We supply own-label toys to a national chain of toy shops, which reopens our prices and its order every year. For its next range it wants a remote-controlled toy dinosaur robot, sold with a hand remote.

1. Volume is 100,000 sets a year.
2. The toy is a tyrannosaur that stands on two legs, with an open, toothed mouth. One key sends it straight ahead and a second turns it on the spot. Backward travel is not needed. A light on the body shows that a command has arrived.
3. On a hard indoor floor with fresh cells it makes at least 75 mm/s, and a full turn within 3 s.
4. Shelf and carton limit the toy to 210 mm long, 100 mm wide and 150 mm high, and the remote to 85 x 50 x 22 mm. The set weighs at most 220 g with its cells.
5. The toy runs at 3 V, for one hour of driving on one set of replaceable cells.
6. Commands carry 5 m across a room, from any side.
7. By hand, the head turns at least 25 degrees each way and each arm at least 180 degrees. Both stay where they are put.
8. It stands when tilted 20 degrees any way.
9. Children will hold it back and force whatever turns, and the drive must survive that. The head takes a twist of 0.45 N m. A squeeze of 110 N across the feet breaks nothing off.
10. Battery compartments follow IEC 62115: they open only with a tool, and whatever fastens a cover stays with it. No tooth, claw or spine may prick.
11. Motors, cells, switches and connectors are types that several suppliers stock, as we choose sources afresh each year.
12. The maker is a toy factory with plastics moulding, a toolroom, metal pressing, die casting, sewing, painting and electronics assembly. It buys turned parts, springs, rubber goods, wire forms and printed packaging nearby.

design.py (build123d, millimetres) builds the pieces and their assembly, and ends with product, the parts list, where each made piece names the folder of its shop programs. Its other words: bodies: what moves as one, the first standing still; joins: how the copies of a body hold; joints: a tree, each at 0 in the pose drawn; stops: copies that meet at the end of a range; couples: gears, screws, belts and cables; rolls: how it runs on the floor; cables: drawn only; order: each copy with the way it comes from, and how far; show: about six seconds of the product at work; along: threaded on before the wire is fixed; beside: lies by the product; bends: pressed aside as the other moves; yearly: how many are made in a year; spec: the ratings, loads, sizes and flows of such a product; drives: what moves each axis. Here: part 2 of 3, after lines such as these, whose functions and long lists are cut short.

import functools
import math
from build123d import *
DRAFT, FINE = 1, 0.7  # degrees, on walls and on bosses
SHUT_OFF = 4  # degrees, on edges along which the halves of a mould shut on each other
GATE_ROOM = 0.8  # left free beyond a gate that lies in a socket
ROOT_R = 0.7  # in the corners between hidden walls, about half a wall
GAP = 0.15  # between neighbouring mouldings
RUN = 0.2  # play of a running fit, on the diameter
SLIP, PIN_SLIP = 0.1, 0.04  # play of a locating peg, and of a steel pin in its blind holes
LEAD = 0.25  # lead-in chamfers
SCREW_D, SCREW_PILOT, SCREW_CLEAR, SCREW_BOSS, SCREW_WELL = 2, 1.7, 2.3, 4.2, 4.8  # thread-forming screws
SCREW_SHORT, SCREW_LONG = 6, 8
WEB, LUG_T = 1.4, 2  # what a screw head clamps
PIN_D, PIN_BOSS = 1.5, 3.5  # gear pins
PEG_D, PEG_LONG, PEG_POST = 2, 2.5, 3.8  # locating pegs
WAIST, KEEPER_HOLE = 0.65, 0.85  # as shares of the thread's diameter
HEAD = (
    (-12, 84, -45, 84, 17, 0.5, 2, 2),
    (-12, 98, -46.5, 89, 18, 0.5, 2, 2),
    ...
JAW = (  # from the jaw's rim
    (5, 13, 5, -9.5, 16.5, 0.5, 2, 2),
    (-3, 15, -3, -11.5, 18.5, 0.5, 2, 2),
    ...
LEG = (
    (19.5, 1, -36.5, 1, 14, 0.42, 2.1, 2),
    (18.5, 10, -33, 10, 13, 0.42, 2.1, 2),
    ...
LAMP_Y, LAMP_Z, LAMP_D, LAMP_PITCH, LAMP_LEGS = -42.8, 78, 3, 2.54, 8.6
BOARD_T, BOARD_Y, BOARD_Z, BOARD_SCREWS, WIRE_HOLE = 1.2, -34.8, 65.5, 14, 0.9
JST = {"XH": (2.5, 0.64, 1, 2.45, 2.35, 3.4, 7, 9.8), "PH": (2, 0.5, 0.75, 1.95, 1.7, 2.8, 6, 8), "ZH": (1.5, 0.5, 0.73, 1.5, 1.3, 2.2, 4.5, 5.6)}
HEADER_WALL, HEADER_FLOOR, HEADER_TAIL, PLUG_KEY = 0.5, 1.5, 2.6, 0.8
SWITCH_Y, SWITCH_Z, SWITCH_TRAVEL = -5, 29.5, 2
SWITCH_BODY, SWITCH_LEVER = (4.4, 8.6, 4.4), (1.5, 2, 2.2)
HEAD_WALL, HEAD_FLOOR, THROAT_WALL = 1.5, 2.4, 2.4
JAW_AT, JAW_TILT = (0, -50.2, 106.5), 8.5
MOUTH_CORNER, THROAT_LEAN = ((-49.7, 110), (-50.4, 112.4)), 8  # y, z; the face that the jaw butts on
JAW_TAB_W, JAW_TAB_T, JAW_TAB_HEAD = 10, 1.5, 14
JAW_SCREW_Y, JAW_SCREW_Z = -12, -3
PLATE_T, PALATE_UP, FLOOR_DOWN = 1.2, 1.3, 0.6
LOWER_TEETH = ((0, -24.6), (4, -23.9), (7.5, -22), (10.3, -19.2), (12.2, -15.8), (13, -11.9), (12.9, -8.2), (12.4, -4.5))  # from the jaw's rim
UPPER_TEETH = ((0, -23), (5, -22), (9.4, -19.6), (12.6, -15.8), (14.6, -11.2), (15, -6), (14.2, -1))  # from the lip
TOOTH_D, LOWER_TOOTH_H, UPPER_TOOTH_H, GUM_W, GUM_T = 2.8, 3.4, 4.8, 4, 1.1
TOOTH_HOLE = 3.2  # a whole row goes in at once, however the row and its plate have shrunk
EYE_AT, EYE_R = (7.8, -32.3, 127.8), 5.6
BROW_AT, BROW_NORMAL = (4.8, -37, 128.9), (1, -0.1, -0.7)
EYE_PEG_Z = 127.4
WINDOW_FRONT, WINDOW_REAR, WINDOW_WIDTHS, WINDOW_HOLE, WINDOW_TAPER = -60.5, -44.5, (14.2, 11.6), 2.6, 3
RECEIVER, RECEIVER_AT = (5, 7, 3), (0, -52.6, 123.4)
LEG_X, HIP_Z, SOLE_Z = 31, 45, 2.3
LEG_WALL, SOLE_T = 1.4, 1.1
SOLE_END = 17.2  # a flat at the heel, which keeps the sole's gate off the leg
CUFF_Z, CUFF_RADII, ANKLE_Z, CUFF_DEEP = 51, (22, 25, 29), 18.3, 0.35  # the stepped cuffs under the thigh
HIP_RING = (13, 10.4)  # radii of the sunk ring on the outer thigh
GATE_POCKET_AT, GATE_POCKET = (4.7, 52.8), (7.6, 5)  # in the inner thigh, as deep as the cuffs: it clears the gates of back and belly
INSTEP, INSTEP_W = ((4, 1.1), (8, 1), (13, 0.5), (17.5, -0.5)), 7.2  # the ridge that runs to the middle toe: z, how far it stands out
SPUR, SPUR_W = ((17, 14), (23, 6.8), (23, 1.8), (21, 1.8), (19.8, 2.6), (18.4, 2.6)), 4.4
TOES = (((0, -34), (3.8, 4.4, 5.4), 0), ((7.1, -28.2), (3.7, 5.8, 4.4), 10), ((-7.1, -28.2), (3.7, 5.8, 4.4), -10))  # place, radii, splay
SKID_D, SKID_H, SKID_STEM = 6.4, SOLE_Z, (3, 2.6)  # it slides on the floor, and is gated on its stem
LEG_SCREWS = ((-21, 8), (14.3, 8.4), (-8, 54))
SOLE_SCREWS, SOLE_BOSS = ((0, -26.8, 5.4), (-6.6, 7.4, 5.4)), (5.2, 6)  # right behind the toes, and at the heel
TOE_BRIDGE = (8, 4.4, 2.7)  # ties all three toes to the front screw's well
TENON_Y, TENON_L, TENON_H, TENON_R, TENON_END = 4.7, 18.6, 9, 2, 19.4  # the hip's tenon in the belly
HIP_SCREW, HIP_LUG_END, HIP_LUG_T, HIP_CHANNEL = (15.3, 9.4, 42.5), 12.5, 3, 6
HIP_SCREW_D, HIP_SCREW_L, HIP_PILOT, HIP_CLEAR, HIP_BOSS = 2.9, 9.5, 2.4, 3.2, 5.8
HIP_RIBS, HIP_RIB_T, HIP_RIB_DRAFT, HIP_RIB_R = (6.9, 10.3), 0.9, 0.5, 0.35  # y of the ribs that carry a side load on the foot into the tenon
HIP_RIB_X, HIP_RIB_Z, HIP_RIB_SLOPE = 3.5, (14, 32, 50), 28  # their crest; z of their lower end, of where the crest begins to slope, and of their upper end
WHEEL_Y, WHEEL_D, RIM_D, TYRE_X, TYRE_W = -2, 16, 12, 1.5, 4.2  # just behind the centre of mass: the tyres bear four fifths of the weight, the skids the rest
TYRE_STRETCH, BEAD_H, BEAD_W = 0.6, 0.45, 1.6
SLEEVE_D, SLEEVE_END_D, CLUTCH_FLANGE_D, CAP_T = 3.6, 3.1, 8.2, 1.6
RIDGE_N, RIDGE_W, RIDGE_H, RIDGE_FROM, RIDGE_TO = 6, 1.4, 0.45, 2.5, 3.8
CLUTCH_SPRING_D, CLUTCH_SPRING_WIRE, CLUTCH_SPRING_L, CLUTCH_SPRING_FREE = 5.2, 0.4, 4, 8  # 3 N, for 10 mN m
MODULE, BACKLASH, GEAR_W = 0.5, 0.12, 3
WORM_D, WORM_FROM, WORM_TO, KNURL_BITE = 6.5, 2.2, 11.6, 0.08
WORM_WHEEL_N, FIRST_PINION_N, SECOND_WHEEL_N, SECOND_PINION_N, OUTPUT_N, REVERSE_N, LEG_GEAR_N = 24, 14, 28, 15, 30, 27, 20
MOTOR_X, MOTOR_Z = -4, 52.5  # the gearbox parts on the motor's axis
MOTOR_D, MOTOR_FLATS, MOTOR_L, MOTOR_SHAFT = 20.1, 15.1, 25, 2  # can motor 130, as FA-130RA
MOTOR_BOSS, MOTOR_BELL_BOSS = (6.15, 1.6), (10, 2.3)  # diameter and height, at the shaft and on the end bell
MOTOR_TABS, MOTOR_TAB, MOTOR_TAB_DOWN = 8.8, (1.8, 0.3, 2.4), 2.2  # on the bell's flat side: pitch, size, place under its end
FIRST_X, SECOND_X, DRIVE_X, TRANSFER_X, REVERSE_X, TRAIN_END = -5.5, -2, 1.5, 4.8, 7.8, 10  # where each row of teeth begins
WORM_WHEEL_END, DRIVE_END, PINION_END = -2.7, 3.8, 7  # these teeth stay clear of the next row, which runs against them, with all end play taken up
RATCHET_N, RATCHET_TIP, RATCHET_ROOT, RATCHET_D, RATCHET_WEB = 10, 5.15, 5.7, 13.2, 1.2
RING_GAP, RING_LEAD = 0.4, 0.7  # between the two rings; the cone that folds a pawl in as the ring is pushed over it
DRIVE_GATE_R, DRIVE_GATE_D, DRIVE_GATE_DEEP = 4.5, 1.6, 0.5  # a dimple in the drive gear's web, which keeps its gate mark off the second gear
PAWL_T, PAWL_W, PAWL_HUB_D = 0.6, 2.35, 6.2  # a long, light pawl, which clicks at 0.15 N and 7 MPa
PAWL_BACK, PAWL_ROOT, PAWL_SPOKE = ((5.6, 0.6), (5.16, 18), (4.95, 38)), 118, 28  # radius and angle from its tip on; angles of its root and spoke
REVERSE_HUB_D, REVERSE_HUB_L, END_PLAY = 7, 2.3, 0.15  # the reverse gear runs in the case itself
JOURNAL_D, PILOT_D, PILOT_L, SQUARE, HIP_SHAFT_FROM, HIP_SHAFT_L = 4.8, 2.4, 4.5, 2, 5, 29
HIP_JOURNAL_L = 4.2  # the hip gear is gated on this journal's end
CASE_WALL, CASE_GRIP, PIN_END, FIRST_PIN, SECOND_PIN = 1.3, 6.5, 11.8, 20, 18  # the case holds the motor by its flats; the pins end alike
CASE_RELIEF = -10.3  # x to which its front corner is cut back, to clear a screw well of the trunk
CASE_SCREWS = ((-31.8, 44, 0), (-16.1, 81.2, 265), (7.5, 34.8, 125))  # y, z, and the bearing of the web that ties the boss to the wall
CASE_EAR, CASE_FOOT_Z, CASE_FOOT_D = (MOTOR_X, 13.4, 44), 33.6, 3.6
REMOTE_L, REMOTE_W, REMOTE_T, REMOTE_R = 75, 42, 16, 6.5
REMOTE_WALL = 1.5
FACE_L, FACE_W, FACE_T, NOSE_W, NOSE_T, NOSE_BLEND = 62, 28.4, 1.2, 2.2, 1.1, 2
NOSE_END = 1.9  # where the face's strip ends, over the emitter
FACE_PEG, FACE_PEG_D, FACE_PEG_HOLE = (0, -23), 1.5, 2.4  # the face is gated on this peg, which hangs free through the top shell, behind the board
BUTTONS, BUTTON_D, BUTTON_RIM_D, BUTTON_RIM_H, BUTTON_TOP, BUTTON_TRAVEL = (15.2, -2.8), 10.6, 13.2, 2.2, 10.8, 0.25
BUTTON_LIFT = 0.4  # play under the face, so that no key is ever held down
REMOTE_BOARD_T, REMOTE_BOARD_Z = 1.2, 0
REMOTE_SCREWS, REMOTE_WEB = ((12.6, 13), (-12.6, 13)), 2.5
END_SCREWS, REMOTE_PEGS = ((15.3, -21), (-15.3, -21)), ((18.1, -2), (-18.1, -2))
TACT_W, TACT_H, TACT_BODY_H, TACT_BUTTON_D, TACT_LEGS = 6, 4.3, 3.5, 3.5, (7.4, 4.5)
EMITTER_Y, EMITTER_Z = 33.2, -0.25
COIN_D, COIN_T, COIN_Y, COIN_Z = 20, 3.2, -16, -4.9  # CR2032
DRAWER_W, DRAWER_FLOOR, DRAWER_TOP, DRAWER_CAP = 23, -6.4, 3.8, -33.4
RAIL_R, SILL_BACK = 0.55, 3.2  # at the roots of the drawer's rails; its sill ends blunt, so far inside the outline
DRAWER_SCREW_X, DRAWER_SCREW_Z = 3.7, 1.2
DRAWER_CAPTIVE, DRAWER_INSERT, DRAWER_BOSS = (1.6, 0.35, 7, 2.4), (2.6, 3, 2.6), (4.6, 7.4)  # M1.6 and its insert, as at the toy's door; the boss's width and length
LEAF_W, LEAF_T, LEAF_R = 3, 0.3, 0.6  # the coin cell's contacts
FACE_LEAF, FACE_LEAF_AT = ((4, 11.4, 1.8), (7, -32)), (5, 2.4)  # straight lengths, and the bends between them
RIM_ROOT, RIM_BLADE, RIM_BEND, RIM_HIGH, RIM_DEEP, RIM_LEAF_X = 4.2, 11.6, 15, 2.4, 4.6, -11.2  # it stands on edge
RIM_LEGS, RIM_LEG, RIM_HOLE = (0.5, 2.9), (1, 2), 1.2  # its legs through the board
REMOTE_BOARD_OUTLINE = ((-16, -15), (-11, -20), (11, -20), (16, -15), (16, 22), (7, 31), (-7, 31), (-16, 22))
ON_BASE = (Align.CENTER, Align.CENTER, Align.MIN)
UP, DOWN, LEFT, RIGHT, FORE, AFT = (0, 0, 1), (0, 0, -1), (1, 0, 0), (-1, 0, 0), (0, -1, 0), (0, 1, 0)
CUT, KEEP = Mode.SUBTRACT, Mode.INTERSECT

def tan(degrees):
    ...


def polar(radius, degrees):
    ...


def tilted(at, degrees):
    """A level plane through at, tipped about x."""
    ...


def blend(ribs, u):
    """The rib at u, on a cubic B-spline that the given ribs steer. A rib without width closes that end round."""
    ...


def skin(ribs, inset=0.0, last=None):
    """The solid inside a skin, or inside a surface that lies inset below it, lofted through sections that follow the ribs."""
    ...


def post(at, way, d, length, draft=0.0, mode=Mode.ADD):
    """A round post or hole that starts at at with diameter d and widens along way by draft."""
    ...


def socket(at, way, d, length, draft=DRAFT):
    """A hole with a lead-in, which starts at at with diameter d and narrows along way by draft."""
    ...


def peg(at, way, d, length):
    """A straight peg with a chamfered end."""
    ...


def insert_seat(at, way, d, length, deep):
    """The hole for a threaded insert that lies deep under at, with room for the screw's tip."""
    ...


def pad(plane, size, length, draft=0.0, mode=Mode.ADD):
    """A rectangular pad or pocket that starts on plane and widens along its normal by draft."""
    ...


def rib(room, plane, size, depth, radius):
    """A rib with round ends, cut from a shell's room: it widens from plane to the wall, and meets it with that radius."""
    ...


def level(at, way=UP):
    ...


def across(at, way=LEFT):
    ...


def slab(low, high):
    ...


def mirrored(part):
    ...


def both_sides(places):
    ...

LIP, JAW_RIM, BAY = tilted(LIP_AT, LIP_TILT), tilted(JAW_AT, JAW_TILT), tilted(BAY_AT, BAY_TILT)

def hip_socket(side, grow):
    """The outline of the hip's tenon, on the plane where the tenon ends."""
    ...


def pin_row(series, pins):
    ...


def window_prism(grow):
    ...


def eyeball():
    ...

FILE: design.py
@functools.cache
def make_left_eye():
    with BuildPart() as eye:
        add(eyeball())
        with Locations((0.02, 0, 0.03)):  # room for glue
            add(skin(HEAD), mode=CUT)
        split(bisect_by=Plane(BROW_AT, z_dir=BROW_NORMAL).offset(0.05), keep=Keep.TOP)
        post((7, EYE_AT[1], EYE_PEG_Z), LEFT, PEG_D + 0.35, 5.8, DRAFT)
    return eye.part


def make_right_eye():
    return mirrored(make_left_eye())


@functools.cache
def make_window():
    x, y, z = RECEIVER_AT
    with BuildPart() as room:
        add(skin(HEAD, HEAD_WALL))
        pad(level((x, y, z + 1)), (RECEIVER[0] + 2.2, RECEIVER[1] + 2.2), 8, DRAFT, CUT)  # the receiver's frame
    with BuildPart() as tabs:  # one under each half of the head
        add(slab((-8.2, y - 2, 120), (8.2, y + 2, 130)))
        add(slab((-5, y - 3, 119), (5, y + 3, 131)), mode=CUT)
        with BuildPart(mode=Mode.PRIVATE) as overhang:
            add(slab((-10, y - 3, 123), (10, y + 3, 131)))
            add(window_prism(-0.1), mode=CUT)
            add(skin(HEAD, HEAD_WALL + 0.1), mode=CUT)
        add(overhang.part, mode=CUT)
        add(skin(HEAD, HEAD_WALL / 2), mode=KEEP)
        add(skin(HEAD, HEAD_WALL + 1.2), mode=CUT)
    with BuildPart() as window:
        add(skin(HEAD))
        add(window_prism(-GAP / 2), mode=KEEP)
        add(room.part, mode=CUT)
        add(tabs.part)
        pad(level((x, y, z)), (RECEIVER[0] + 0.1, RECEIVER[1] + 0.1), RECEIVER[2] + 0.05, mode=CUT)
        pad(level((x, y - 0.6, z)), (WINDOW_HOLE, WINDOW_HOLE), 10, DRAFT, CUT)
    return window.part


JAW_BUTT = tilted((0, -0.05, 0), 90 - JAW_TILT - THROAT_LEAN)


@functools.cache
def make_jaw():
    """Its origin is the middle of the rim's rear edge."""
    with BuildPart() as room:
        add(skin(JAW, HEAD_WALL))
        split(bisect_by=JAW_BUTT.offset(HEAD_WALL), keep=Keep.TOP)
        post((0, JAW_SCREW_Y, JAW_SCREW_Z - PLATE_T), DOWN, SCREW_BOSS, 12, DRAFT, CUT)
    with BuildPart() as jaw:
        add(skin(JAW))
        add(room.part, mode=CUT)
        split(bisect_by=Plane.XY, keep=Keep.BOTTOM)
        split(bisect_by=JAW_BUTT, keep=Keep.TOP)
        with BuildSketch():  # the T that the head halves trap
            with Locations((0, THROAT_WALL / 2)):
                Rectangle(JAW_TAB_W, THROAT_WALL + 2)
            with Locations((0, THROAT_WALL + 1.2)):
                RectangleRounded(JAW_TAB_HEAD, 1.6, 0.4)
        extrude(amount=-JAW_TAB_T)
        socket((0, JAW_SCREW_Y, JAW_SCREW_Z - PLATE_T), DOWN, SCREW_PILOT, SCREW_SHORT - PLATE_T + 0.6)
    return jaw.part


def mouth_plate(room, plane, rear, teeth):
    """A plate that fills the room at that plane, with a hole for each tooth."""
    outline = plane.to_local_coords(section(room, plane, mode=Mode.PRIVATE).face())
    with BuildPart() as plate:
        extrude(outline, PLATE_T, dir=UP)
        split(bisect_by=Plane.XZ.offset(-rear), keep=Keep.TOP)
        for x, y in both_sides(teeth):
            post((x, y, 0), UP, TOOTH_HOLE, PLATE_T, mode=CUT)
    return plate.part


def make_mouth_floor():
    plate = mouth_plate(skin(JAW, HEAD_WALL + 0.1), Plane.XY.offset(-FLOOR_DOWN - PLATE_T), -HEAD_WALL - 0.8, LOWER_TEETH)
    with BuildPart() as floor:
        add(plate)
        deep = -JAW_SCREW_Z - FLOOR_DOWN  # the screw's well
        post((0, JAW_SCREW_Y, -deep), UP, SCREW_WELL + 2, deep, 2 * DRAFT)
        post((0, JAW_SCREW_Y, PLATE_T - deep), UP, SCREW_WELL - 0.2, deep, 2 * DRAFT, CUT)
        with Locations((0, JAW_SCREW_Y)):
            Hole(SCREW_CLEAR / 2)
    return floor.part


def make_palate():
    return mouth_plate(skin(HEAD, HEAD_WALL + 0.3), LIP.offset(PALATE_UP), 3, UPPER_TEETH)


def tooth_row(teeth, high):
    """Teeth along +z on a horseshoe that lies below z = 0."""
    places = sorted(both_sides(teeth), key=lambda p: math.atan2(p[0], -p[1]))
    with BuildPart() as row:
        with BuildSketch():
            with BuildLine():
                line = Spline(*places)
            edges = [Edge.make_spline([line @ (k / 20) + (line % (k / 20)).rotate(Axis.Z, 90) * side * (GUM_W / 2 - 0.8) for k in range(21)]) for side in (1, -1)]
            add(Face(Wire([edges[0], Edge.make_line(edges[0] @ 1, edges[1] @ 1), edges[1], Edge.make_line(edges[1] @ 0, edges[0] @ 0)])))
            with Locations(*places):
                Circle(GUM_W / 2 - 0.1)
        extrude(amount=GUM_T, dir=DOWN)
        with BuildSketch(Plane.XZ, mode=Mode.PRIVATE) as profile:
            with BuildLine():
                r, tip = TOOTH_D / 2, PLATE_T + high
                point = RadiusArc((0.55, tip - 0.35), (0.15, tip), -0.5)
                Polyline(point @ 1, (0, tip), (0, 0), (r, 0), (r - 0.06, max(tip - 3.2, PLATE_T + 0.4)), point @ 0)
            make_face()
        tooth = revolve(Plane.XZ * profile.sketch_local, Axis.Z, mode=Mode.PRIVATE)
        with Locations(*places):
            add(tooth)
    return row.part


def make_lower_teeth():
    return tooth_row(LOWER_TEETH, LOWER_TOOTH_H)


def make_upper_teeth():
    return tooth_row(UPPER_TEETH, UPPER_TOOTH_H)


# ---- Gear trains; axles are (y, z), and angles run from +y toward +z
def centres(a, b):
    return MODULE * (a + b) / 2


def apex(a, b, from_a, from_b):
    """The point at those distances from a and b, to the left of the way from a to b."""
    span = math.dist(a, b)
    angle = bearing(a, b) + math.degrees(math.acos((from_a ** 2 + span ** 2 - from_b ** 2) / (2 * from_a * span)))
    return tuple(p + q for p, q in zip(a, polar(from_a, angle)))


def bearing(a, b):
    return math.degrees(math.atan2(b[1] - a[1], b[0] - a[0]))


def meshed(driver, driver_n, driver_turn, follower, follower_n):
    """How the follower is turned when its teeth lie between the driver's."""
    way = bearing(driver, follower)
    return way + 180 + 180 / follower_n - (driver_turn - way) * driver_n / follower_n


def on_axle(x, axle, turn=0.0):
    return Location(Plane((x, *axle), x_dir=(0, *polar(1, turn)), z_dir=LEFT))


HIP = (0, HIP_Z)
FIRST_AXLE = (-centres(OUTPUT_N, REVERSE_N), HIP_Z)
SECOND_AXLE = apex(FIRST_AXLE, HIP, centres(FIRST_PINION_N, SECOND_WHEEL_N), centres(SECOND_PINION_N, OUTPUT_N))
MOTOR_Y = FIRST_AXLE[0] - (WORM_D + MODULE * WORM_WHEEL_N) / 2
SECOND_TURN = meshed(FIRST_AXLE, FIRST_PINION_N, 0, SECOND_AXLE, SECOND_WHEEL_N)
HIP_TURN = meshed(SECOND_AXLE, SECOND_PINION_N, SECOND_TURN, HIP, OUTPUT_N)
IDLER_TURN = meshed(SECOND_AXLE, SECOND_PINION_N, SECOND_TURN, FIRST_AXLE, REVERSE_N)
REVERSE_TURN = meshed(FIRST_AXLE, REVERSE_N, IDLER_TURN, HIP, OUTPUT_N)
WHEEL_AXLE = (WHEEL_Y, WHEEL_D / 2)
KNEE, LEG_PITCH = tuple((a + b) / 2 for a, b in zip(HIP, WHEEL_AXLE)), centres(LEG_GEAR_N, LEG_GEAR_N)
LEG_AXLES = (HIP, apex(KNEE, HIP, LEG_PITCH, LEG_PITCH), KNEE, apex(WHEEL_AXLE, KNEE, LEG_PITCH, LEG_PITCH), WHEEL_AXLE)


def leg_turns(hip_turn):
    turns = [hip_turn]
    for driver, follower in zip(LEG_AXLES, LEG_AXLES[1:]):
        turns.append(meshed(driver, LEG_GEAR_N, turns[-1], follower, LEG_GEAR_N))
    return turns


@functools.cache
def gear_outline(teeth):
    """Involute teeth of 20 degrees; the first points along +x."""
    pitch = MODULE * teeth / 2
    base, tip, root = polar(pitch, 20)[0], pitch + MODULE, pitch - 1.25 * MODULE

    def half_angle(r):
        pressure = math.acos(min(base / r, 1))
        return math.degrees((math.pi * MODULE - BACKLASH) / (4 * pitch) + tan(20) - math.radians(20) - math.tan(pressure) + pressure)
    radii, step = (max(base, root), pitch, tip), 360 / teeth
    with BuildSketch() as outline:
        with BuildLine():
            for k in range(teeth):
                rise, fall = ([polar(r, k * step + side * half_angle(r)) for r in radii] for side in (-1, 1))
                foot = [polar(root, k * step + angle) for angle in (-half_angle(root), half_angle(root), step - half_angle(root))]
                if root < base:
                    Line(foot[0], rise[0])
                    Line(fall[0], foot[1])
                ThreePointArc(*rise)
                Line(rise[2], fall[2])
                ThreePointArc(*fall)
                Line(foot[1], foot[2])
        make_face()
    return outline.sketch


def teeth(count, start, end):
    extrude(Plane.XY.offset(start) * gear_outline(count), end - start, dir=UP)


def square_hole(floor, mouth):
    """A blind socket for a hip shaft, with a lead-in."""
    with BuildSketch() as outline:
        Rectangle(SQUARE + SLIP, SQUARE + SLIP)
    extrude(Plane.XY.offset(floor) * outline.sketch, abs(mouth - floor), dir=UP if mouth > floor else DOWN, taper=-FINE, mode=CUT)
    post((0, 0, mouth), DOWN if mouth > floor else UP, 1.7 * SQUARE, 0.8, -45, CUT)


def dish(z, way, inner, outer, deep):
    """A ring-shaped hollow in a gear's face, which leaves hub, web and rim of like thickness."""
    plane = level((0, 0, z), way)
    add(Solid.make_cylinder(outer / 2, deep, plane).cut(Solid.make_cylinder(inner / 2, deep, plane)), mode=CUT)


FIRST_END = DRIVE_X - 0.3


@functools.cache
def make_worm():
    """Single start, right hand; its origin is the motor's face."""
    lead, tip, root = math.pi * MODULE, WORM_D / 2 + MODULE, WORM_D / 2 - 1.25 * MODULE

    def half_gap(r):
        return lead / 4 + BACKLASH / 2 + (r - WORM_D / 2) * tan(20)
    with BuildPart() as groove:
        with BuildLine():
            Helix(lead, lead, WORM_D / 2)
        with BuildSketch(Plane.XZ):
            Polygon((root, -half_gap(root)), (tip + 0.1, -half_gap(tip + 0.1)), (tip + 0.1, half_gap(tip + 0.1)), (root, half_gap(root)), align=None)
        sweep(is_frenet=True)
    with BuildPart() as worm:
        with Locations(Location((0, 0, WORM_FROM), (0, 0, 45))):
            Cylinder(tip, WORM_TO - WORM_FROM, align=ON_BASE)
        for k in range(-4, 4):
            with Locations((0, 0, MOTOR_Z - HIP_Z + (k - 0.75) * lead)):
                add(groove.part, mode=CUT)
        post((0, 0, WORM_FROM), UP, MOTOR_SHAFT - KNURL_BITE, WORM_TO - WORM_FROM, mode=CUT)
    return worm.part


# The gearbox's gears have their origin on the toy's middle plane
def make_worm_wheel():
    with BuildPart() as gear:
        teeth(WORM_WHEEL_N, FIRST_X, WORM_WHEEL_END)
        teeth(FIRST_PINION_N, WORM_WHEEL_END, FIRST_END)
        dish(FIRST_X, UP, 4, 8.4, 1.4)
        Hole((PIN_D + RUN) / 2)
    return gear.part


def make_second_gear():
    with BuildPart() as gear:
        teeth(SECOND_WHEEL_N, SECOND_X, SECOND_X + GEAR_W - 0.2)
        teeth(SECOND_PINION_N, SECOND_X + GEAR_W - 0.2, PINION_END)
        dish(SECOND_X, UP, 4, 10.4, 1.4)
        Hole((PIN_D + RUN) / 2)
    return gear.part


def make_reverse_idler():
    with BuildPart() as gear:
        teeth(REVERSE_N, TRANSFER_X, TRAIN_END)
        post((0, 0, TRANSFER_X), DOWN, 3.8, TRANSFER_X - FIRST_END - 0.2, -DRAFT)
        dish(TRAIN_END, DOWN, 4, 9.8, 2)  # it is gated on the floor of this hollow
        dish(TRANSFER_X, UP, 4, 9.8, 2)
        Hole((PIN_D + RUN) / 2)
    return gear.part


RING_DEEP = (TRAIN_END - DRIVE_X - RING_GAP) / 2 - RATCHET_WEB
PAWL_X, DRIVE_HUB_END = (DRIVE_X + TRAIN_END) / 2, -10


def ratchet_ring(mouth, way, turn):
    """Inner teeth whose steep faces push a pawl forward, behind a lead-in cone."""
    step = 360 / RATCHET_N
    with BuildSketch() as ring:
        Polygon(*[polar(r, turn + k * step + a) for k in range(RATCHET_N) for r, a in ((RATCHET_TIP, 0), (RATCHET_ROOT, 0), (RATCHET_ROOT, 5))], align=None)
    extrude(Plane.XY.offset(mouth) * ring.sketch, RING_DEEP, dir=way, mode=CUT)
    post((0, 0, mouth), way, 2 * (RATCHET_TIP + RING_LEAD), RING_LEAD + 0.3, -45, CUT)


def make_drive_gear():
    with BuildPart() as gear:
        teeth(OUTPUT_N, DRIVE_X, DRIVE_END)
        post((0, 0, DRIVE_X), UP, RATCHET_D, RATCHET_WEB + RING_DEEP)
        post((0, 0, DRIVE_X), DOWN, JOURNAL_D, DRIVE_X - DRIVE_HUB_END, -FINE)
        ratchet_ring(PAWL_X - RING_GAP / 2, DOWN, 0)
        square_hole(0.3 - HIP_SHAFT_FROM, DRIVE_HUB_END)
        socket((0, 0, DRIVE_X + RATCHET_WEB), DOWN, PILOT_D + RUN, PILOT_L + 1.7)
        post((DRIVE_GATE_R, 0, DRIVE_X), UP, DRIVE_GATE_D, DRIVE_GATE_DEEP, -DRAFT, CUT)
    return gear.part


def make_reverse_gear():
    with BuildPart() as gear:
        teeth(OUTPUT_N, REVERSE_X, TRAIN_END)
        post((0, 0, TRAIN_END), DOWN, RATCHET_D, RATCHET_WEB + RING_DEEP)
        peg((0, 0, TRAIN_END), UP, REVERSE_HUB_D, REVERSE_HUB_L)
        ratchet_ring(PAWL_X + RING_GAP / 2, UP, HIP_TURN - REVERSE_TURN)
        socket((0, 0, TRAIN_END - RATCHET_WEB), UP, JOURNAL_D + RUN, RATCHET_WEB + REVERSE_HUB_L, FINE)
    return gear.part


def make_pawl_hub():
    """One sprung pawl works in the drive gear, the other in the reverse gear. The hub's shoulders bear on the gears' webs, and keep each pawl out of the other ring."""
    start, end, spine = DRIVE_X + RATCHET_WEB + SLIP, TRAIN_END - RATCHET_WEB - SLIP, PAWL_BACK[-1][0]
    hub_r, knee, heel = PAWL_HUB_D / 2 - 0.05, PAWL_BACK[-1][1], PAWL_ROOT + PAWL_SPOKE
    with BuildSketch() as pawl:
        with BuildLine():
            back, belly = (ThreePointArc(*[polar(r - inward, a) for r, a in PAWL_BACK]) for inward in (0, PAWL_T))
            Line(back @ 0, belly @ 0)
            outer = CenterArc((0, 0), spine, knee, heel - knee)
            inner = CenterArc((0, 0), spine - PAWL_T, knee, PAWL_ROOT - knee)
            root = ThreePointArc(inner @ 1, polar((spine - PAWL_T + hub_r) / 2, PAWL_ROOT + 10), polar(hub_r, PAWL_ROOT))
            Polyline(outer @ 1, polar(hub_r, heel + 10), root @ 1)
        make_face()
    with BuildPart() as hub:
        post((0, 0, start), UP, PAWL_HUB_D, end - start)
        post((0, 0, end), UP, JOURNAL_D, TRAIN_END + REVERSE_HUB_L - end, -FINE)  # runs in the reverse gear
        post((0, 0, start), DOWN, PILOT_D, PILOT_L, -DRAFT)  # runs in the drive gear
        chamfer([e for k in (0, -1) for e in hub.faces().sort_by(Axis.Z)[k].edges()], LEAD)
        extrude(Plane.XY.offset(PAWL_X - RING_GAP) * pawl.sketch, PAWL_W, dir=DOWN)
        extrude(Plane.XY.offset(PAWL_X + RING_GAP) * pawl.sketch.rotate(Axis.Z, 180), PAWL_W, dir=UP)
        square_hole(HIP_SHAFT_FROM - 0.2, TRAIN_END + REVERSE_HUB_L)
    return hub.part


def make_hip_shaft():
    """Cropped from drawn square wire, and tumbled."""
    with BuildPart() as shaft:
        with BuildSketch():
            Rectangle(SQUARE, SQUARE)
        extrude(amount=HIP_SHAFT_L)
        chamfer([e for k in (0, -1) for e in shaft.faces().sort_by(Axis.Z)[k].edges()], 0.1)
    return shaft.part


def case_block(side, grow, motor_deep=CASE_GRIP, draft=DRAFT):
    """The rooms of one half of the gearbox, or with grow its outside, which leaves the round sides of the motor's can bare."""
    hip_r = MODULE * (OUTPUT_N + 2) / 2 + 0.7
    front, top = FIRST_AXLE[0] - MODULE * (REVERSE_N + 2) / 2 - 0.7, SECOND_AXLE[1] + MODULE * (SECOND_WHEEL_N + 2) / 2 + 0.7
    with BuildSketch() as gears:
        with Locations((front - grow, HIP_Z - hip_r - grow)):
            Rectangle(hip_r - front + 2 * grow, top - HIP_Z + hip_r + 2 * grow, align=Align.MIN)
        fillet(gears.vertices().group_by(Axis.Y)[-1].sort_by(Axis.X)[-1], 14 + grow)
        fillet([v for v in gears.vertices() if v.X < front + 0.01 or v.Y < HIP_Z - hip_r + 0.01], 7.5 + grow)
    with BuildSketch() as motor:
        with Locations((MOTOR_Y, MOTOR_Z + MOTOR_L / 2)):
            RectangleRounded(MOTOR_FLATS + 0.4 + 2 * grow, MOTOR_L + 0.4 + 2 * grow, 0.4 + grow)
    with BuildSketch() as worm:
        with Locations((MOTOR_Y, MOTOR_Z - 7.2)):
            RectangleRounded(WORM_D + 2.6 + 2 * grow, 11.6 + 2 * grow, 0.6 + grow)
    zones = [(gears, TRAIN_END + 0.4 - MOTOR_X if side > 0 else 2.3), (motor, motor_deep), (worm, WORM_D / 2 + 1.2)]
    with BuildPart() as block:
        for zone, deep in zones:
            extrude(Plane.YZ.offset(MOTOR_X) * zone.sketch, deep + grow, dir=(side, 0, 0), taper=draft)
            if zone is gears:
                fillet(block.faces().sort_by(Axis.X)[-1 if side > 0 else 0].edges(), ROOT_R + grow)
    return block.part


MOTOR_ROOM, MOTOR_TOP = MOTOR_D / 2 + 0.25, MOTOR_Z + MOTOR_L
TAB_AT, TAB_SLOT = (MOTOR_X, MOTOR_Y + MOTOR_FLATS / 2, MOTOR_TOP - MOTOR_TAB_DOWN), (2, (MOTOR_TABS + MOTOR_TAB[0]) / 2 + 0.6)


def tab_slot(side, grow, mode):
    """The motor's terminals slide into it from the parting."""
    pad(across(Vector(TAB_AT) + Vector(AFT), (side, 0, 0)), (4, TAB_SLOT[0] + 2 * grow), TAB_SLOT[1] + grow, -SHUT_OFF, mode)

def case_half(side):
    way, back = (side, 0, 0), (-side, 0, 0)
    with BuildPart() as half:
        add(case_block(side, CASE_WALL))
        add(slab((-20, -40, MOTOR_Z - 2), (CASE_RELIEF, MOTOR_Y - 5, MOTOR_TOP + 2)), mode=CUT)
        for y, z, web in CASE_SCREWS:
            deep = SCREW_SHORT - WEB + 1.2 if side > 0 else WEB
            post((MOTOR_X, y, z), way, SCREW_BOSS + 0.9, deep, -DRAFT)
            toward = Vector(0, *polar(1, web))
            pad(Plane(Vector(MOTOR_X, y, z) + toward * 1.9, x_dir=toward, z_dir=way), (2.4, 3), deep, -DRAFT)
            if side > 0:
                socket((MOTOR_X, y, z), way, SCREW_PILOT, deep)
            else:
                post((MOTOR_X, y, z), way, SCREW_CLEAR, deep, mode=CUT)
        x, y, z = CASE_EAR  # the ear that is screwed to the belly, and the foot that stands in it
        pad(across((x, y - 2, z + 1), way), (9.6, 2), 2.8)
        post((x, y, z), UP, SCREW_CLEAR, 2, mode=CUT)
        post((x, MOTOR_Y, CASE_FOOT_Z), UP, CASE_FOOT_D, 5.4)
        split(bisect_by=Plane.YZ.offset(MOTOR_X), keep=Keep.TOP if side > 0 else Keep.BOTTOM)
        add(case_block(side, 0, MOTOR_ROOM), mode=CUT)
        for z, way_out, (d, _) in ((MOTOR_Z, DOWN, MOTOR_BOSS), (MOTOR_TOP, UP, MOTOR_BELL_BOSS)):  # seats of the motor's bosses
            post((MOTOR_X, MOTOR_Y, z), way_out, d + SLIP, 2, mode=CUT)
        tab_slot(side, 0, CUT)
        if side > 0:
            pad(across((MOTOR_X, SWITCH_Y, SWITCH_Z + SWITCH_BODY[2] + 0.1 + 0.8)), (3, 1.6), SWITCH_BODY[0] / 2 - MOTOR_X, -FINE)  # keeps the switch in its seat
            wall = TRAIN_END + 0.6
            post((TRAIN_END + END_PLAY, *HIP), way, REVERSE_HUB_D + 2.6, REVERSE_HUB_L - END_PLAY)
            socket((TRAIN_END + END_PLAY, *HIP), way, REVERSE_HUB_D + RUN, 4, 0)
            for axle, tip in ((FIRST_AXLE, TRAIN_END + 0.2), (SECOND_AXLE, PINION_END + 0.2)):
                post((wall + 0.1, *axle), back, PIN_BOSS, wall + 0.1 - tip, -DRAFT)
                post((wall, *axle), way, PIN_BOSS + 0.2, 2.4, -DRAFT)
                socket((tip, *axle), way, PIN_D + PIN_SLIP + 2 * (PIN_END - tip) * tan(FINE), PIN_END + 0.2 - tip, FINE)
        else:
            post((DRIVE_X - END_PLAY, *HIP), way, JOURNAL_D + 2.1, DRIVE_X + 7, FINE)
            post((DRIVE_X, *HIP), way, JOURNAL_D + RUN, DRIVE_X + 9, -FINE, CUT)
            for axle, tip, length in ((FIRST_AXLE, FIRST_X - 0.2, FIRST_PIN), (SECOND_AXLE, SECOND_X - 0.2, SECOND_PIN)):
                post((tip, *axle), way, PIN_BOSS, tip - PIN_END + length + 1.2, DRAFT)
                socket((tip, *axle), way, PIN_D + PIN_SLIP, tip - PIN_END + length, 0)
    return half.part


@functools.cache
def make_left_case():
    return case_half(1)


@functools.cache
def make_right_case():
    return case_half(-1)


# ---- Legs; the origin is on the floor, in the plane of the leg's seam
CAP_X = -GEAR_W - CLUTCH_SPRING_L - CAP_T
LEG_PINS = (*((axle, -5, 10, -GEAR_W, 0) for axle in LEG_AXLES[1:4]), (WHEEL_AXLE, -11.4, 20, CAP_X, TYRE_X + TYRE_W))  # axle, start, length, room for what runs on it


@functools.cache
def toes(grow=0.0, only=(0, 1, 2)):
    domes = []
    for (x, y), radii, splay in (TOES[k] for k in only):
        ball = Solid.make_sphere(1, Plane((0, 0, 0), x_dir=(0, *polar(1, -40)), z_dir=(0, *polar(1, 50))))
        stretch = Matrix([[radii[0] + grow, 0, 0, 0], [0, radii[1] + grow, 0, 0], [0, 0, radii[2] + grow, 0], [0, 0, 0, 1]])
        domes.append(Location((x, y, SOLE_Z + 0.1), (0, 0, splay)) * ball.transform_geometry(stretch))
    return domes


@functools.cache
def leg_hide():
    with BuildPart() as cuffs:
        with BuildSketch(Plane.YZ):
            with Locations((-40, ANKLE_Z)):
                Rectangle(70, HIP_Z - ANKLE_Z, align=Align.MIN)
            with Locations((0, CUFF_Z)):
                Circle(CUFF_RADII[2], mode=CUT)
                Circle(CUFF_RADII[1])
                Circle(CUFF_RADII[0], mode=CUT)
            split(bisect_by=Plane.XZ.offset(-HIP_Z), keep=Keep.TOP)
        extrude(amount=20, both=True)
        with BuildSketch(across((2, *HIP))):
            Circle(HIP_RING[0])
            Circle(HIP_RING[1], mode=CUT)
        extrude(amount=10)
        with BuildSketch(across((-2, *GATE_POCKET_AT), RIGHT)):
            RectangleRounded(*GATE_POCKET, 1)
        extrude(amount=10)
        add(skin(LEG, CUFF_DEEP), mode=CUT)
    with BuildPart() as instep:
        for z, proud in INSTEP:
            front = blend(LEG, (z - LEG[0][1]) / (LEG[1][1] - LEG[0][1]))[2]
            with BuildSketch(level((0, front + 2, z))):
                Ellipse(INSTEP_W / 2, 2 + proud)
        loft()
    with BuildPart() as hide:
        add(skin(LEG))
        add(instep.part)
        add(cuffs.part, mode=CUT)
        split(bisect_by=Plane.XY.offset(SOLE_Z), keep=Keep.TOP)
    return hide.part


def hip_lug(tenon):
    """The tenon's rear half runs on into the belly as a channel, which is screwed down."""
    (x, y, z), length = HIP_SCREW, TENON_END - HIP_LUG_END
    with BuildPart() as lug:
        extrude(tenon, length, dir=RIGHT, taper=DRAFT)
        pad(across((HIP_LUG_END - LEG_X, y + 3.5, z + 5.06)), (16, 10), length, FINE, KEEP)
        pad(across((x + HIP_CHANNEL / 2 - LEG_X, y, z + HIP_LUG_T + 4.02), RIGHT), (HIP_CHANNEL, 8), length, FINE, CUT)
        post((x - LEG_X, y, z - 0.5), UP, HIP_CLEAR, HIP_LUG_T + 1, mode=CUT)
    return lug.part


@functools.cache
def hip_ribs():
    """They run from inside the tenon down the inner shell, behind the gears, and reach over the seam."""
    low, knee, high = HIP_RIB_Z
    with BuildPart() as ribs:
        with BuildSketch(across((HIP_RIB_X, 0, (low + high) / 2))):
            with Locations(*[(y, 0) for y in HIP_RIBS]):
                SlotOverall(high - low, HIP_RIB_T, rotation=90)
        extrude(amount=-(HIP_RIB_X + LEG_X - TENON_END), taper=-HIP_RIB_DRAFT)
        split(bisect_by=Plane((HIP_RIB_X, 0, knee), z_dir=(1, 0, -tan(HIP_RIB_SLOPE))), keep=Keep.BOTTOM)
    return ribs.part


def sole_boss(at, length, mode):
    """It grows out of the inner shell, and the front one reaches over the seam."""
    x, y, z = at
    pad(across((x + SCREW_BOSS / 2, y - math.copysign(0.6, y), z + SOLE_BOSS[1] / 2 + 0.03), RIGHT), SOLE_BOSS, length, FINE, mode)


def leg_half(side):
    """The outer half (1) or the inner half (-1) of the left leg."""
    way, back = (side, 0, 0), (-side, 0, 0)
    with BuildPart() as room:
        add(skin(LEG, LEG_WALL))
        if side < 0:
            add(hip_ribs(), mode=CUT)
            fillet(room.edges(Select.NEW), HIP_RIB_R)
        post((0.2 if side > 0 else -GEAR_W - 0.2, *HIP), way, JOURNAL_D + 2.6, 9, DRAFT, CUT)
        for axle, _, _, inner, outer in LEG_PINS:
            post((outer + 0.2 if side > 0 else inner - 0.2, *axle), way, PIN_BOSS, 16, DRAFT, CUT)
        for y, z in LEG_SCREWS:
            post((0, y, z), way, SCREW_BOSS if side > 0 else SCREW_WELL + 2, 16, DRAFT, CUT)
        if side < 0:
            for at in SOLE_SCREWS:
                sole_boss(at, 12, CUT)
    with BuildPart() as half:
        add(leg_hide())
        split(bisect_by=Plane.YZ, keep=Keep.TOP if side > 0 else Keep.BOTTOM)
        with BuildSketch(Plane.YZ):
            Polygon(*SPUR[::-1], align=None)
        extrude(amount=SPUR_W / 2, dir=way)
        if side < 0:
            tenon = hip_socket(1, 0).moved(Location((-LEG_X, 0, 0)))
            extrude(tenon, 7.5, taper=-DRAFT)
            add(hip_lug(tenon))
            sole_boss(SOLE_SCREWS[0], SCREW_BOSS / 2, Mode.ADD)
            add(split(hip_ribs(), Plane.YZ, keep=Keep.TOP, mode=Mode.PRIVATE))
        add(room.part, mode=CUT)
        add(toes(0.12, (0, 1 if side > 0 else 2)), mode=CUT)
        for axle, start, length, inner, outer in LEG_PINS:  # each pin is trapped between two blind holes
            if side > 0:
                deep = start + length + 0.1 - outer
                socket((outer + 0.2, *axle), way, PIN_D + PIN_SLIP + 2 * deep * tan(FINE), deep, FINE)
            else:
                socket((inner - 0.2, *axle), way, PIN_D + PIN_SLIP, inner - 0.2 - start, 0)
        if side > 0:
            x, y, z = TYRE_X + TYRE_W + 0.5, *WHEEL_AXLE  # room for the stretched tyre beside the last idler's boss
            add(Solid.make_cone(WHEEL_D / 2 + 0.55, WHEEL_D / 2 + 0.45, x, across((0, y, z))) & slab((0, y - 8, z + 5), (x, y + 8, z + 10)), mode=CUT)
            socket((0.2, *HIP), way, JOURNAL_D + RUN, HIP_JOURNAL_L + GATE_ROOM - 0.2, FINE)
            for y, z in LEG_SCREWS:
                socket((0, y, z), way, SCREW_PILOT, SCREW_SHORT - WEB + 0.5)
        else:
            post((0, *HIP), way, JOURNAL_D + RUN + 0.05, 13, -FINE, CUT)
            with BuildPart(mode=CUT):  # the tenon is hollow, but for the ribs
                with BuildSketch(across((-1, TENON_Y + 3.6, HIP_Z), way)):
                    RectangleRounded(8.4, TENON_H - 2 * LEG_WALL, 1)
                extrude(amount=LEG_X - TENON_END - 1 - LEG_WALL, taper=DRAFT)
                add(hip_ribs(), mode=CUT)
            for y, z in LEG_SCREWS:
                post((-WEB, y, z), way, SCREW_WELL - 0.2, 16, DRAFT, CUT)
                post((0, y, z), way, SCREW_CLEAR, 2, mode=CUT)
            for x, y, z in SOLE_SCREWS:
                post((x, y, z - 0.5), UP, SCREW_PILOT - 0.1, SCREW_SHORT - 0.1, mode=CUT)
    return half.part


@functools.cache
def make_left_outer_leg():
    return leg_half(1)


@functools.cache
def make_left_inner_leg():
    return leg_half(-1)


def make_right_outer_leg():
    return mirrored(make_left_outer_leg())


def make_right_inner_leg():
    return mirrored(make_left_inner_leg())


@functools.cache
def make_left_sole():
    # The toes stand on the sole, because the leg's mould, which opens sideways, could not leave the gaps between them
    with BuildPart() as sole:
        add(skin(LEG, LEG_WALL + GAP))
        add(slab((-20, -45, SOLE_Z - 2), (20, SOLE_END, SOLE_Z + SOLE_T)), mode=KEEP)
        add(toes())
        for at in SOLE_SCREWS:
            post(at, DOWN, SCREW_WELL + 1.6, 2.5, DRAFT)
        pad(level((0, SOLE_SCREWS[0][1] - 1.6, SOLE_Z + TOE_BRIDGE[2]), DOWN), TOE_BRIDGE[:2], TOE_BRIDGE[2], DRAFT)
        split(bisect_by=Plane.XY.offset(SOLE_Z), keep=Keep.TOP)
        add(toes(-1.6, (1, 2)), mode=CUT)
        post((*TOES[0][0], SOLE_Z), UP, SKID_STEM[0], SKID_STEM[1] + GATE_ROOM, mode=CUT)
        for x, y, z in SOLE_SCREWS:
            post((x, y, z - SOLE_T - 0.1), DOWN, SCREW_WELL - 0.4, 2.5, mode=CUT)
            post((x, y, SOLE_Z), UP, SCREW_CLEAR, 4, mode=CUT)
        add(slab((-GEAR_W - RIDGE_H - 0.5, WHEEL_Y - 3.8, 0), (0, WHEEL_Y + 3.8, 5)), mode=CUT)
        add(slab((-0.2, WHEEL_Y - 7.2, 0), (TYRE_X + TYRE_W + 0.5, WHEEL_Y + 7.2, 5)), mode=CUT)
    return sole.part


def make_right_sole():
    return mirrored(make_left_sole())


def make_skid():
    with BuildPart() as skid:
        with BuildSketch(Plane.XZ):
            with BuildLine():
                stem = SKID_STEM[0] / 2 - 0.04
                dome = ThreePointArc((0, -SKID_H), (SKID_D * 0.3, -SKID_H * 0.77), (SKID_D / 2, -0.4))
                Polyline(dome @ 1, (SKID_D / 2, 0), (stem, 0), (stem, SKID_STEM[1] - 0.4), (stem - 0.3, SKID_STEM[1]), (0, SKID_STEM[1]), dome @ 0)
            make_face()
        revolve(axis=Axis.Z)
    return skid.part


def make_hip_gear():
    with BuildPart() as gear:
        teeth(LEG_GEAR_N, -GEAR_W, 0)
        post((0, 0, 0), UP, JOURNAL_D, HIP_JOURNAL_L, -FINE)
        post((0, 0, -GEAR_W), DOWN, JOURNAL_D, 2.8)
        square_hole(HIP_SHAFT_FROM + HIP_SHAFT_L - LEG_X + 0.2, -GEAR_W - 2.8)
    return gear.part


def make_leg_idler():
    with BuildPart() as gear:
        teeth(LEG_GEAR_N, -GEAR_W, 0)
        dish(0, DOWN, 3.8, 6.6, 0.8)
        dish(-GEAR_W, UP, 3.8, 6.6, 0.8)
        Hole((PIN_D + RUN) / 2)
    return gear.part


def rim(d, start, mode=Mode.ADD):
    """The rim with the bead that keeps the tyre on."""
    r, middle = d / 2, start + TYRE_W / 2
    with BuildSketch(Plane.XZ) as profile:
        Polygon((0, start), (r, start), (r, middle - BEAD_W / 2), (r + BEAD_H, middle - 0.2), (r + BEAD_H, middle + 0.2), (r, middle + BEAD_W / 2),
                (r, start + TYRE_W), (0, start + TYRE_W), align=None)
    revolve(profile.sketch, Axis.Z, mode=mode)


def clutch_ridges(grow, mode):
    """V ridges that point down from z = 0, or with grow the grooves that they lie in."""
    with BuildSketch() as ridge:
        Polygon((-RIDGE_W / 2 - grow, 0), (0, -RIDGE_H - grow), (RIDGE_W / 2 + grow, 0), align=None)
    start, end = (SLEEVE_D / 2 - 0.2, RIDGE_TO + 0.15) if grow else (RIDGE_FROM, RIDGE_TO)
    for k in range(RIDGE_N):
        turn = 360 * k / RIDGE_N
        plane = Plane((*polar(start, turn), 0), x_dir=(*polar(1, turn + 90), 0), z_dir=(*polar(1, turn), 0))
        extrude(plane * ridge.sketch, end - start, dir=plane.z_dir, mode=mode)


def make_wheel():
    """Its origin is the face that slips on the wheel gear."""
    with BuildPart() as wheel:
        post((0, 0, 0), UP, CLUTCH_FLANGE_D, TYRE_X)
        rim(RIM_D, TYRE_X)
        dish(TYRE_X + TYRE_W, DOWN, 4, RIM_D - 2.4, TYRE_W - 1.2)
        post((0, 0, 0), DOWN, SLEEVE_D, -CAP_X - CAP_T, -FINE)
        post((0, 0, CAP_X), UP, SLEEVE_END_D, CAP_T, FINE)  # the cap is welded on, against the step
        clutch_ridges(0, Mode.ADD)
        Hole((PIN_D + RUN) / 2)
    return wheel.part


def make_wheel_gear():
    with BuildPart() as gear:
        teeth(LEG_GEAR_N, -GEAR_W, 0)
        clutch_ridges(0.03, CUT)
        Hole((SLEEVE_D + RUN) / 2)
    return gear.part


def make_clutch_cap():
    with BuildPart() as cap:
        Cylinder(CLUTCH_SPRING_D / 2 + 0.7, CAP_T, align=ON_BASE)
        post((0, 0, 0), UP, SLEEVE_END_D - 0.04, CAP_T, FINE, CUT)
    return cap.part


def make_tyre():
    with BuildPart() as tyre:
        Cylinder(WHEEL_D / 2, TYRE_W, align=ON_BASE)
        fillet(tyre.edges().filter_by(GeomType.CIRCLE), 0.8)
        rim(RIM_D - TYRE_STRETCH, 0, CUT)
    return tyre.part


# ---- Remote
@functools.cache
def remote_body(inset=0.0):
    with BuildPart() as body:
        with BuildSketch():
            SlotOverall(REMOTE_L - 2 * inset, REMOTE_W - 2 * inset, rotation=90)
        extrude(amount=REMOTE_T / 2 - inset, both=True)
        fillet([e for k in (0, -1) for e in body.faces().sort_by(Axis.Z)[k].edges()], REMOTE_R - inset)
    return body.part


def face_outline(grow):
    with BuildSketch() as outline:
        SlotOverall(FACE_L + 2 * grow, FACE_W + 2 * grow, rotation=90)
    return outline.sketch


def drawer_way(grow):
    return slab((-DRAWER_W / 2 - grow, -REMOTE_L / 2 - 1, DRAWER_FLOOR - grow), (DRAWER_W / 2 + grow, DRAWER_CAP + 8, DRAWER_TOP + grow))


def face_nose(grow):
    """The strip of the face that runs over the edge to the emitter."""
    with BuildPart() as nose:
        with BuildSketch(Plane.XY.offset(NOSE_END - grow)) as outline:
            SlotOverall(FACE_L + 2 * grow, FACE_W + 2 * grow, rotation=90)
            Rectangle(NOSE_W + 2 * grow, REMOTE_L, align=(Align.CENTER, Align.MIN))
            fillet([v for v in outline.vertices() if abs(v.Y - FACE_L / 2) < 1], NOSE_BLEND - grow)
            with Locations((0, FACE_L / 2 - 1)):
                Rectangle(FACE_W, REMOTE_L, align=(Align.CENTER, Align.MIN), mode=KEEP)
        extrude(amount=REMOTE_T)
        add(remote_body(NOSE_T + grow), mode=CUT)
    return nose.part


FACE_Z, REMOTE_BOARD_TOP = REMOTE_T / 2 - FACE_T, REMOTE_BOARD_Z + REMOTE_BOARD_T
REMOTE_BOSSES = (*((*at, REMOTE_BOARD_TOP) for at in REMOTE_SCREWS), *((*at, 0) for at in END_SCREWS))


@functools.cache
def make_remote_top():
    with BuildPart() as room:
        add(remote_body(REMOTE_WALL))
        split(bisect_by=Plane.XY.offset(FACE_Z - 1.1), keep=Keep.BOTTOM)
        add(slab((-NOSE_W / 2 - 1.1, FACE_L / 2 - 1, 1), (NOSE_W / 2 + 1.1, REMOTE_L, REMOTE_T)) - remote_body(NOSE_T + 1.1), mode=CUT)  # behind the face's strip
        for at in REMOTE_BOSSES:
            post(at, UP, SCREW_BOSS, 8, DRAFT, CUT)
        for x, y in REMOTE_PEGS:
            post((x, y, 0), UP, PEG_POST - 0.6, 8, DRAFT, CUT)
    with BuildPart() as top:
        add(remote_body())
        add(room.part, mode=CUT)
        split(bisect_by=Plane.XY, keep=Keep.TOP)
        add(drawer_way(GAP), mode=CUT)
        for side in (1, -1):  # bosses for the drawer's screws
            pad(level((side * DRAWER_SCREW_X, DRAWER_CAP + DRAWER_BOSS[1] / 2 + 0.1, DRAWER_SCREW_Z - 2.4)), DRAWER_BOSS, 7.3, FINE)
            insert_seat((side * DRAWER_SCREW_X, DRAWER_CAP, DRAWER_SCREW_Z), AFT, *DRAWER_INSERT)
        extrude(Plane.XY.offset(FACE_Z) * face_outline(GAP / 2), 2, mode=CUT)
        add(face_nose(GAP / 2), mode=CUT)
        for y in BUTTONS:
            post((0, y, FACE_Z - 3), UP, BUTTON_RIM_D + 0.8, 4, mode=CUT)
        post((*FACE_PEG, FACE_Z - 3), UP, FACE_PEG_HOLE, 4, mode=CUT)
        post((0, EMITTER_Y, EMITTER_Z), AFT, LAMP_D + 0.2, 6, mode=CUT)
        for x, y, z in REMOTE_BOSSES:
            socket((x, y, z), UP, SCREW_PILOT, SCREW_LONG - REMOTE_WEB + 0.6 - z)
        for x, y in REMOTE_PEGS:
            peg((x, y, 0.1), DOWN, PEG_D - SLIP, PEG_LONG)
    return top.part


@functools.cache
def make_remote_bottom():
    with BuildPart() as room:
        add(remote_body(REMOTE_WALL))
        for side in (1, -1):  # rails that guide the drawer and carry the board
            rib(room, across((side * (DRAWER_W / 2 + GAP + 0.6), COIN_Y + 2, REMOTE_BOARD_Z), DOWN), (21, 1.1), 8, RAIL_R)
        post((FACE_LEAF_AT[0], FACE_LEAF_AT[1] - 1.2, REMOTE_BOARD_Z - LEAF_T - 0.05), DOWN, 2, 7, DRAFT, CUT)  # holds the face leaf's foot to the board
        for x, y, _ in REMOTE_BOSSES:
            post((x, y, REMOTE_BOARD_Z), DOWN, SCREW_WELL + 2, 8, DRAFT, CUT)
        for x, y in REMOTE_PEGS:
            post((x, y, 0), DOWN, PEG_POST, 8, DRAFT, CUT)
    with BuildPart() as bottom:
        add(remote_body())
        add(room.part, mode=CUT)
        split(bisect_by=Plane.XY, keep=Keep.BOTTOM)
        add(drawer_way(0.1), mode=CUT)
        with BuildPart(mode=CUT):  # the sill's edge
            add(slab((-DRAWER_W / 2 - 0.1, -REMOTE_L / 2, -REMOTE_T), (DRAWER_W / 2 + 0.1, DRAWER_CAP + 8, DRAWER_FLOOR)))
            with BuildSketch(Plane.XY.offset(DRAWER_FLOOR)):
                SlotOverall(REMOTE_L - 2 * SILL_BACK, REMOTE_W - 2 * SILL_BACK, rotation=90)
            extrude(amount=-REMOTE_T / 2, taper=DRAFT, mode=CUT)
        post((0, EMITTER_Y, EMITTER_Z), AFT, LAMP_D + 0.2, 6, mode=CUT)
        for x, y, _ in REMOTE_BOSSES:
            post((x, y, REMOTE_BOARD_Z - REMOTE_WEB), DOWN, SCREW_WELL - 0.3, 8, DRAFT, CUT)
            post((x, y, 0), DOWN, SCREW_CLEAR, 3, mode=CUT)
        for x, y in REMOTE_PEGS:
            socket((x, y, 0), DOWN, PEG_D, PEG_LONG + 0.3, 0)
    return bottom.part


@functools.cache
def make_remote_face():
    with BuildPart() as face:
        extrude(Plane.XY.offset(FACE_Z) * face_outline(-GAP / 2), FACE_T)
        add(face_nose(-GAP / 2) & remote_body())
        post((*FACE_PEG, FACE_Z), DOWN, FACE_PEG_D, FACE_Z - NOSE_END, -DRAFT)
        for y in BUTTONS:
            post((0, y, REMOTE_T / 2), UP, BUTTON_RIM_D, BUTTON_RIM_H, -2)
            post((0, y, FACE_Z), UP, BUTTON_D + 0.25, FACE_T + BUTTON_RIM_H, FINE, CUT)
        fillet(face.edges().group_by(Axis.Z)[-1], 0.5)
    return face.part


def make_button():
    """Its origin is the foot of the stem."""
    flange, top = (z - REMOTE_BOARD_TOP - TACT_H for z in (FACE_Z - BUTTON_LIFT, BUTTON_TOP))
    with BuildPart() as button:
        with BuildSketch(Plane.XZ):
            with BuildLine():
                r = BUTTON_D / 2
                crown = ThreePointArc((0, top), (r / 2, top - 0.2), (r - 0.1, top - 0.9))
                Polyline(crown @ 1, (r, flange), (r + 0.9, flange), (r + 0.9, flange - 1), (r - 1.2, flange - 1), (r - 1.3, top - 1.9), (1.4, top - 1.5), (1.3, 0), (0, 0), crown @ 0)
            make_face()
        revolve(axis=Axis.Z)
    return button.part


@functools.cache
def make_cell_drawer():
    end, tray_top = -REMOTE_L / 2 - 0.1, COIN_Z + 2.7
    with BuildPart() as drawer:
        pad(level((0, end, (DRAWER_TOP + DRAWER_FLOOR) / 2), AFT), (DRAWER_W, DRAWER_TOP - DRAWER_FLOOR), COIN_Y + 7 - end, -FINE)
        add(remote_body(), mode=KEEP)
        pad(level((0, DRAWER_CAP + 2, tray_top + 5), AFT), (30, 10), 30, FINE, CUT)
        pad(level((0, DRAWER_CAP, tray_top + 5.05), AFT), (2 * DRAWER_SCREW_X + DRAWER_BOSS[0] + 0.8, 10), 3, DRAFT, CUT)  # takes the top shell's bosses
        post((0, COIN_Y, COIN_Z), UP, COIN_D + 0.2, 3, DRAFT, CUT)
        for side in (1, -1):
            at = (side * DRAWER_SCREW_X, DRAWER_CAP - WEB, DRAWER_SCREW_Z)
            post(at, FORE, 3.5, 4, DRAFT, CUT)
            post(at, AFT, KEEPER_HOLE * DRAWER_CAPTIVE[0], 2, mode=CUT)
    return drawer.part


# The rim leaf's blade lies on a tangent of the coin cell
RIM_LEAF_Y = COIN_Y + LEAF_T + LEAF_R + (COIN_D / 2 - LEAF_R) / polar(1, RIM_BEND)[0] - (RIM_LEAF_X + RIM_ROOT) * tan(RIM_BEND)
RIM_PADS = tuple((RIM_LEAF_X + x, RIM_LEAF_Y - LEAF_T / 2) for x in RIM_LEGS)


def make_remote_board():
    with BuildPart() as board:
        with BuildSketch() as outline:
            Polygon(*REMOTE_BOARD_OUTLINE, align=None)
            with Locations(*REMOTE_SCREWS):
                Circle(1.1, mode=CUT)
            with Locations(*RIM_PADS):
                Circle(RIM_HOLE / 2, mode=CUT)
        extrude(amount=REMOTE_BOARD_T)
    return board.part


def leaf(lengths, bends):
    """A strip that starts along +x on z = 0; a positive bend folds up."""
    with BuildPart() as strip:
        plane = Plane.YZ
        for length, bend in zip(lengths, (*bends, 0)):
            face = plane * Pos(0, LEAF_T / 2) * Face.make_rect(LEAF_W, LEAF_T)
            extrude(face, length, dir=plane.z_dir)
            plane = plane.offset(length)
            if bend:
                hinge = Axis(plane.from_local_coords((0, LEAF_T + LEAF_R if bend > 0 else -LEAF_R, 0)), FORE if bend > 0 else AFT)
                revolve(plane * Pos(0, LEAF_T / 2) * Face.make_rect(LEAF_W, LEAF_T), hinge, abs(bend))
                plane = Plane(Vertex(plane.origin).rotate(hinge, abs(bend)).center(), x_dir=AFT, z_dir=plane.z_dir.rotate(Axis((0, 0, 0), hinge.direction), abs(bend)))
        with Locations((lengths[0] / 2 - 0.5, 0)):
            Hole(WIRE_HOLE / 2, 0.4)  # takes up solder
    return strip.part


def make_face_leaf():
    return leaf(*FACE_LEAF)


def make_rim_leaf():
    """A blade on a root with two solder legs; y points to the board."""
    bend = Axis((RIM_ROOT, 0, LEAF_T + LEAF_R), FORE)
    with BuildPart() as strip:
        with BuildSketch():
            Rectangle(RIM_ROOT, RIM_HIGH, align=Align.MIN)
            Rectangle(RIM_LEGS[1] + RIM_LEG[0] / 2, RIM_DEEP, align=Align.MIN)
            with Locations(*[(x, RIM_DEEP) for x in RIM_LEGS]):
                Rectangle(*RIM_LEG, align=(Align.CENTER, Align.MIN))
        extrude(amount=LEAF_T)
        root_end = strip.faces().sort_by(Axis.X)[-1]
        revolve(root_end, bend, RIM_BEND)
        extrude(root_end.rotate(bend, RIM_BEND), RIM_BLADE)
    return strip.part


# ---- Bought parts
def make_screw(d, length):
    """Pan head, cross recess, thread-forming."""
    with BuildPart() as screw:
        with BuildSketch(Plane.XZ):
            Polygon((0, -length), (0.1 * d, -length), (d / 2, 0.8 * d - length), (d / 2, 0), (0.95 * d, 0), (0.95 * d, 0.48 * d), (0.65 * d, 0.83 * d), (0, 0.83 * d), align=None)
        revolve(axis=Axis.Z)
        with BuildSketch(Plane.XY.offset(0.83 * d)):
            Rectangle(d, 0.22 * d)
            Rectangle(0.22 * d, d)
        extrude(amount=-0.45 * d, mode=CUT)
    return screw.part


def make_captive_screw(d, pitch, length, thread):
    """Pan head and cross recess as ISO 7045, on a waisted shank."""
    with BuildPart() as screw:
        with BuildSketch(Plane.XZ):
            r, waist, lead = d / 2, WAIST * d / 2, pitch / 2
            Polygon((0, -length), (r - lead, -length), (r, lead - length), (r, thread - length), (waist, thread - length), (waist, 0), (d, 0), (d, 0.35 * d), (0.6 * d, 0.8 * d), (0, 0.8 * d), align=None)
        revolve(axis=Axis.Z)
        with BuildSketch(Plane.XY.offset(0.8 * d)):
            Rectangle(d, 0.22 * d)
            Rectangle(0.22 * d, d)
        extrude(amount=-0.45 * d, mode=CUT)
    return screw.part


def make_insert(thread, d, length):
    with BuildPart() as insert:
        post((0, 0, 0), DOWN, d, length)
        Hole(thread / 2)
    return insert.part


def header_block(series, pins, inset, low, high):
    """A header's body, or with inset what lies inside its walls."""
    _, _, _, end, front, rear, *_ = JST[series]
    half = pin_row(series, pins)[-1] + end - inset
    return slab((-half, inset - rear, low), (half, front - inset, high))


def make_header(series, pins):
    """Its origin is the middle of the row of pins, on the board."""
    _, pin, _, _, front, _, high, _ = JST[series]
    with BuildPart() as header:
        add(header_block(series, pins, 0, 0, high))
        add(header_block(series, pins, HEADER_WALL, HEADER_FLOOR, high), mode=CUT)
        add(slab((-PLUG_KEY / 2 - SLIP, 0, HEADER_FLOOR), (PLUG_KEY / 2 + SLIP, front, high)), mode=CUT)
        for x in pin_row(series, pins):
            post((x, 0, -HEADER_TAIL), UP, pin, HEADER_TAIL + high - 0.5)
    return header.part


def make_plug(series, pins):
    """It lies as its header does; its crimp contacts grip the pins."""
    _, pin, _, _, front, _, high, top = JST[series]
    with BuildPart() as plug:
        add(header_block(series, pins, HEADER_WALL + SLIP / 2, HEADER_FLOOR, high + SLIP))
        chamfer(plug.faces().sort_by(Axis.Z)[0].edges(), LEAD)
        add(header_block(series, pins, 0.2, high + SLIP, top))
        add(slab((-PLUG_KEY / 2, front - HEADER_WALL - 0.2, HEADER_FLOOR + 0.5), (PLUG_KEY / 2, front - 0.1, high + SLIP)))
        for x in pin_row(series, pins):
            post((x, 0, HEADER_FLOOR), UP, pin - 0.02, high - HEADER_FLOOR, mode=CUT)
    return plug.part


@functools.cache
def make_pin(d, length):
    with BuildPart() as pin:
        Cylinder(d / 2, length, align=ON_BASE)
        chamfer(pin.edges().filter_by(GeomType.CIRCLE), d / 10)
    return pin.part


def make_motor():
    with BuildPart() as motor:
        for grow, top, length in ((0, 0, MOTOR_L - 5), (-1, 5 - MOTOR_L, 5)):  # can, end cap
            with BuildSketch(Plane.XY.offset(top)):
                Circle((MOTOR_D + grow) / 2)
                Rectangle(MOTOR_D + 1, MOTOR_FLATS + grow, mode=KEEP)
            extrude(amount=-length)
        fillet(motor.faces().sort_by(Axis.Z)[-1].edges(), 0.9)
        post((0, 0, 0), UP, *MOTOR_BOSS)
        post((0, 0, -MOTOR_L), DOWN, *MOTOR_BELL_BOSS)
        post((0, 0, -2.6), UP, MOTOR_SHAFT + 0.04, 5, mode=CUT)
        for side in (1, -1):
            pad(level((side * MOTOR_TABS / 2, 0.6 - MOTOR_FLATS / 2, MOTOR_TAB_DOWN - MOTOR_L), FORE), MOTOR_TAB[:2], MOTOR_TAB[2] + 0.6)
    return motor.part


def make_motor_shaft():
    with BuildPart() as shaft:
        post((0, 0, -2.5), UP, MOTOR_SHAFT, 11.5)
        chamfer(shaft.edges().group_by(Axis.Z)[-1], 0.2)
    return shaft.part
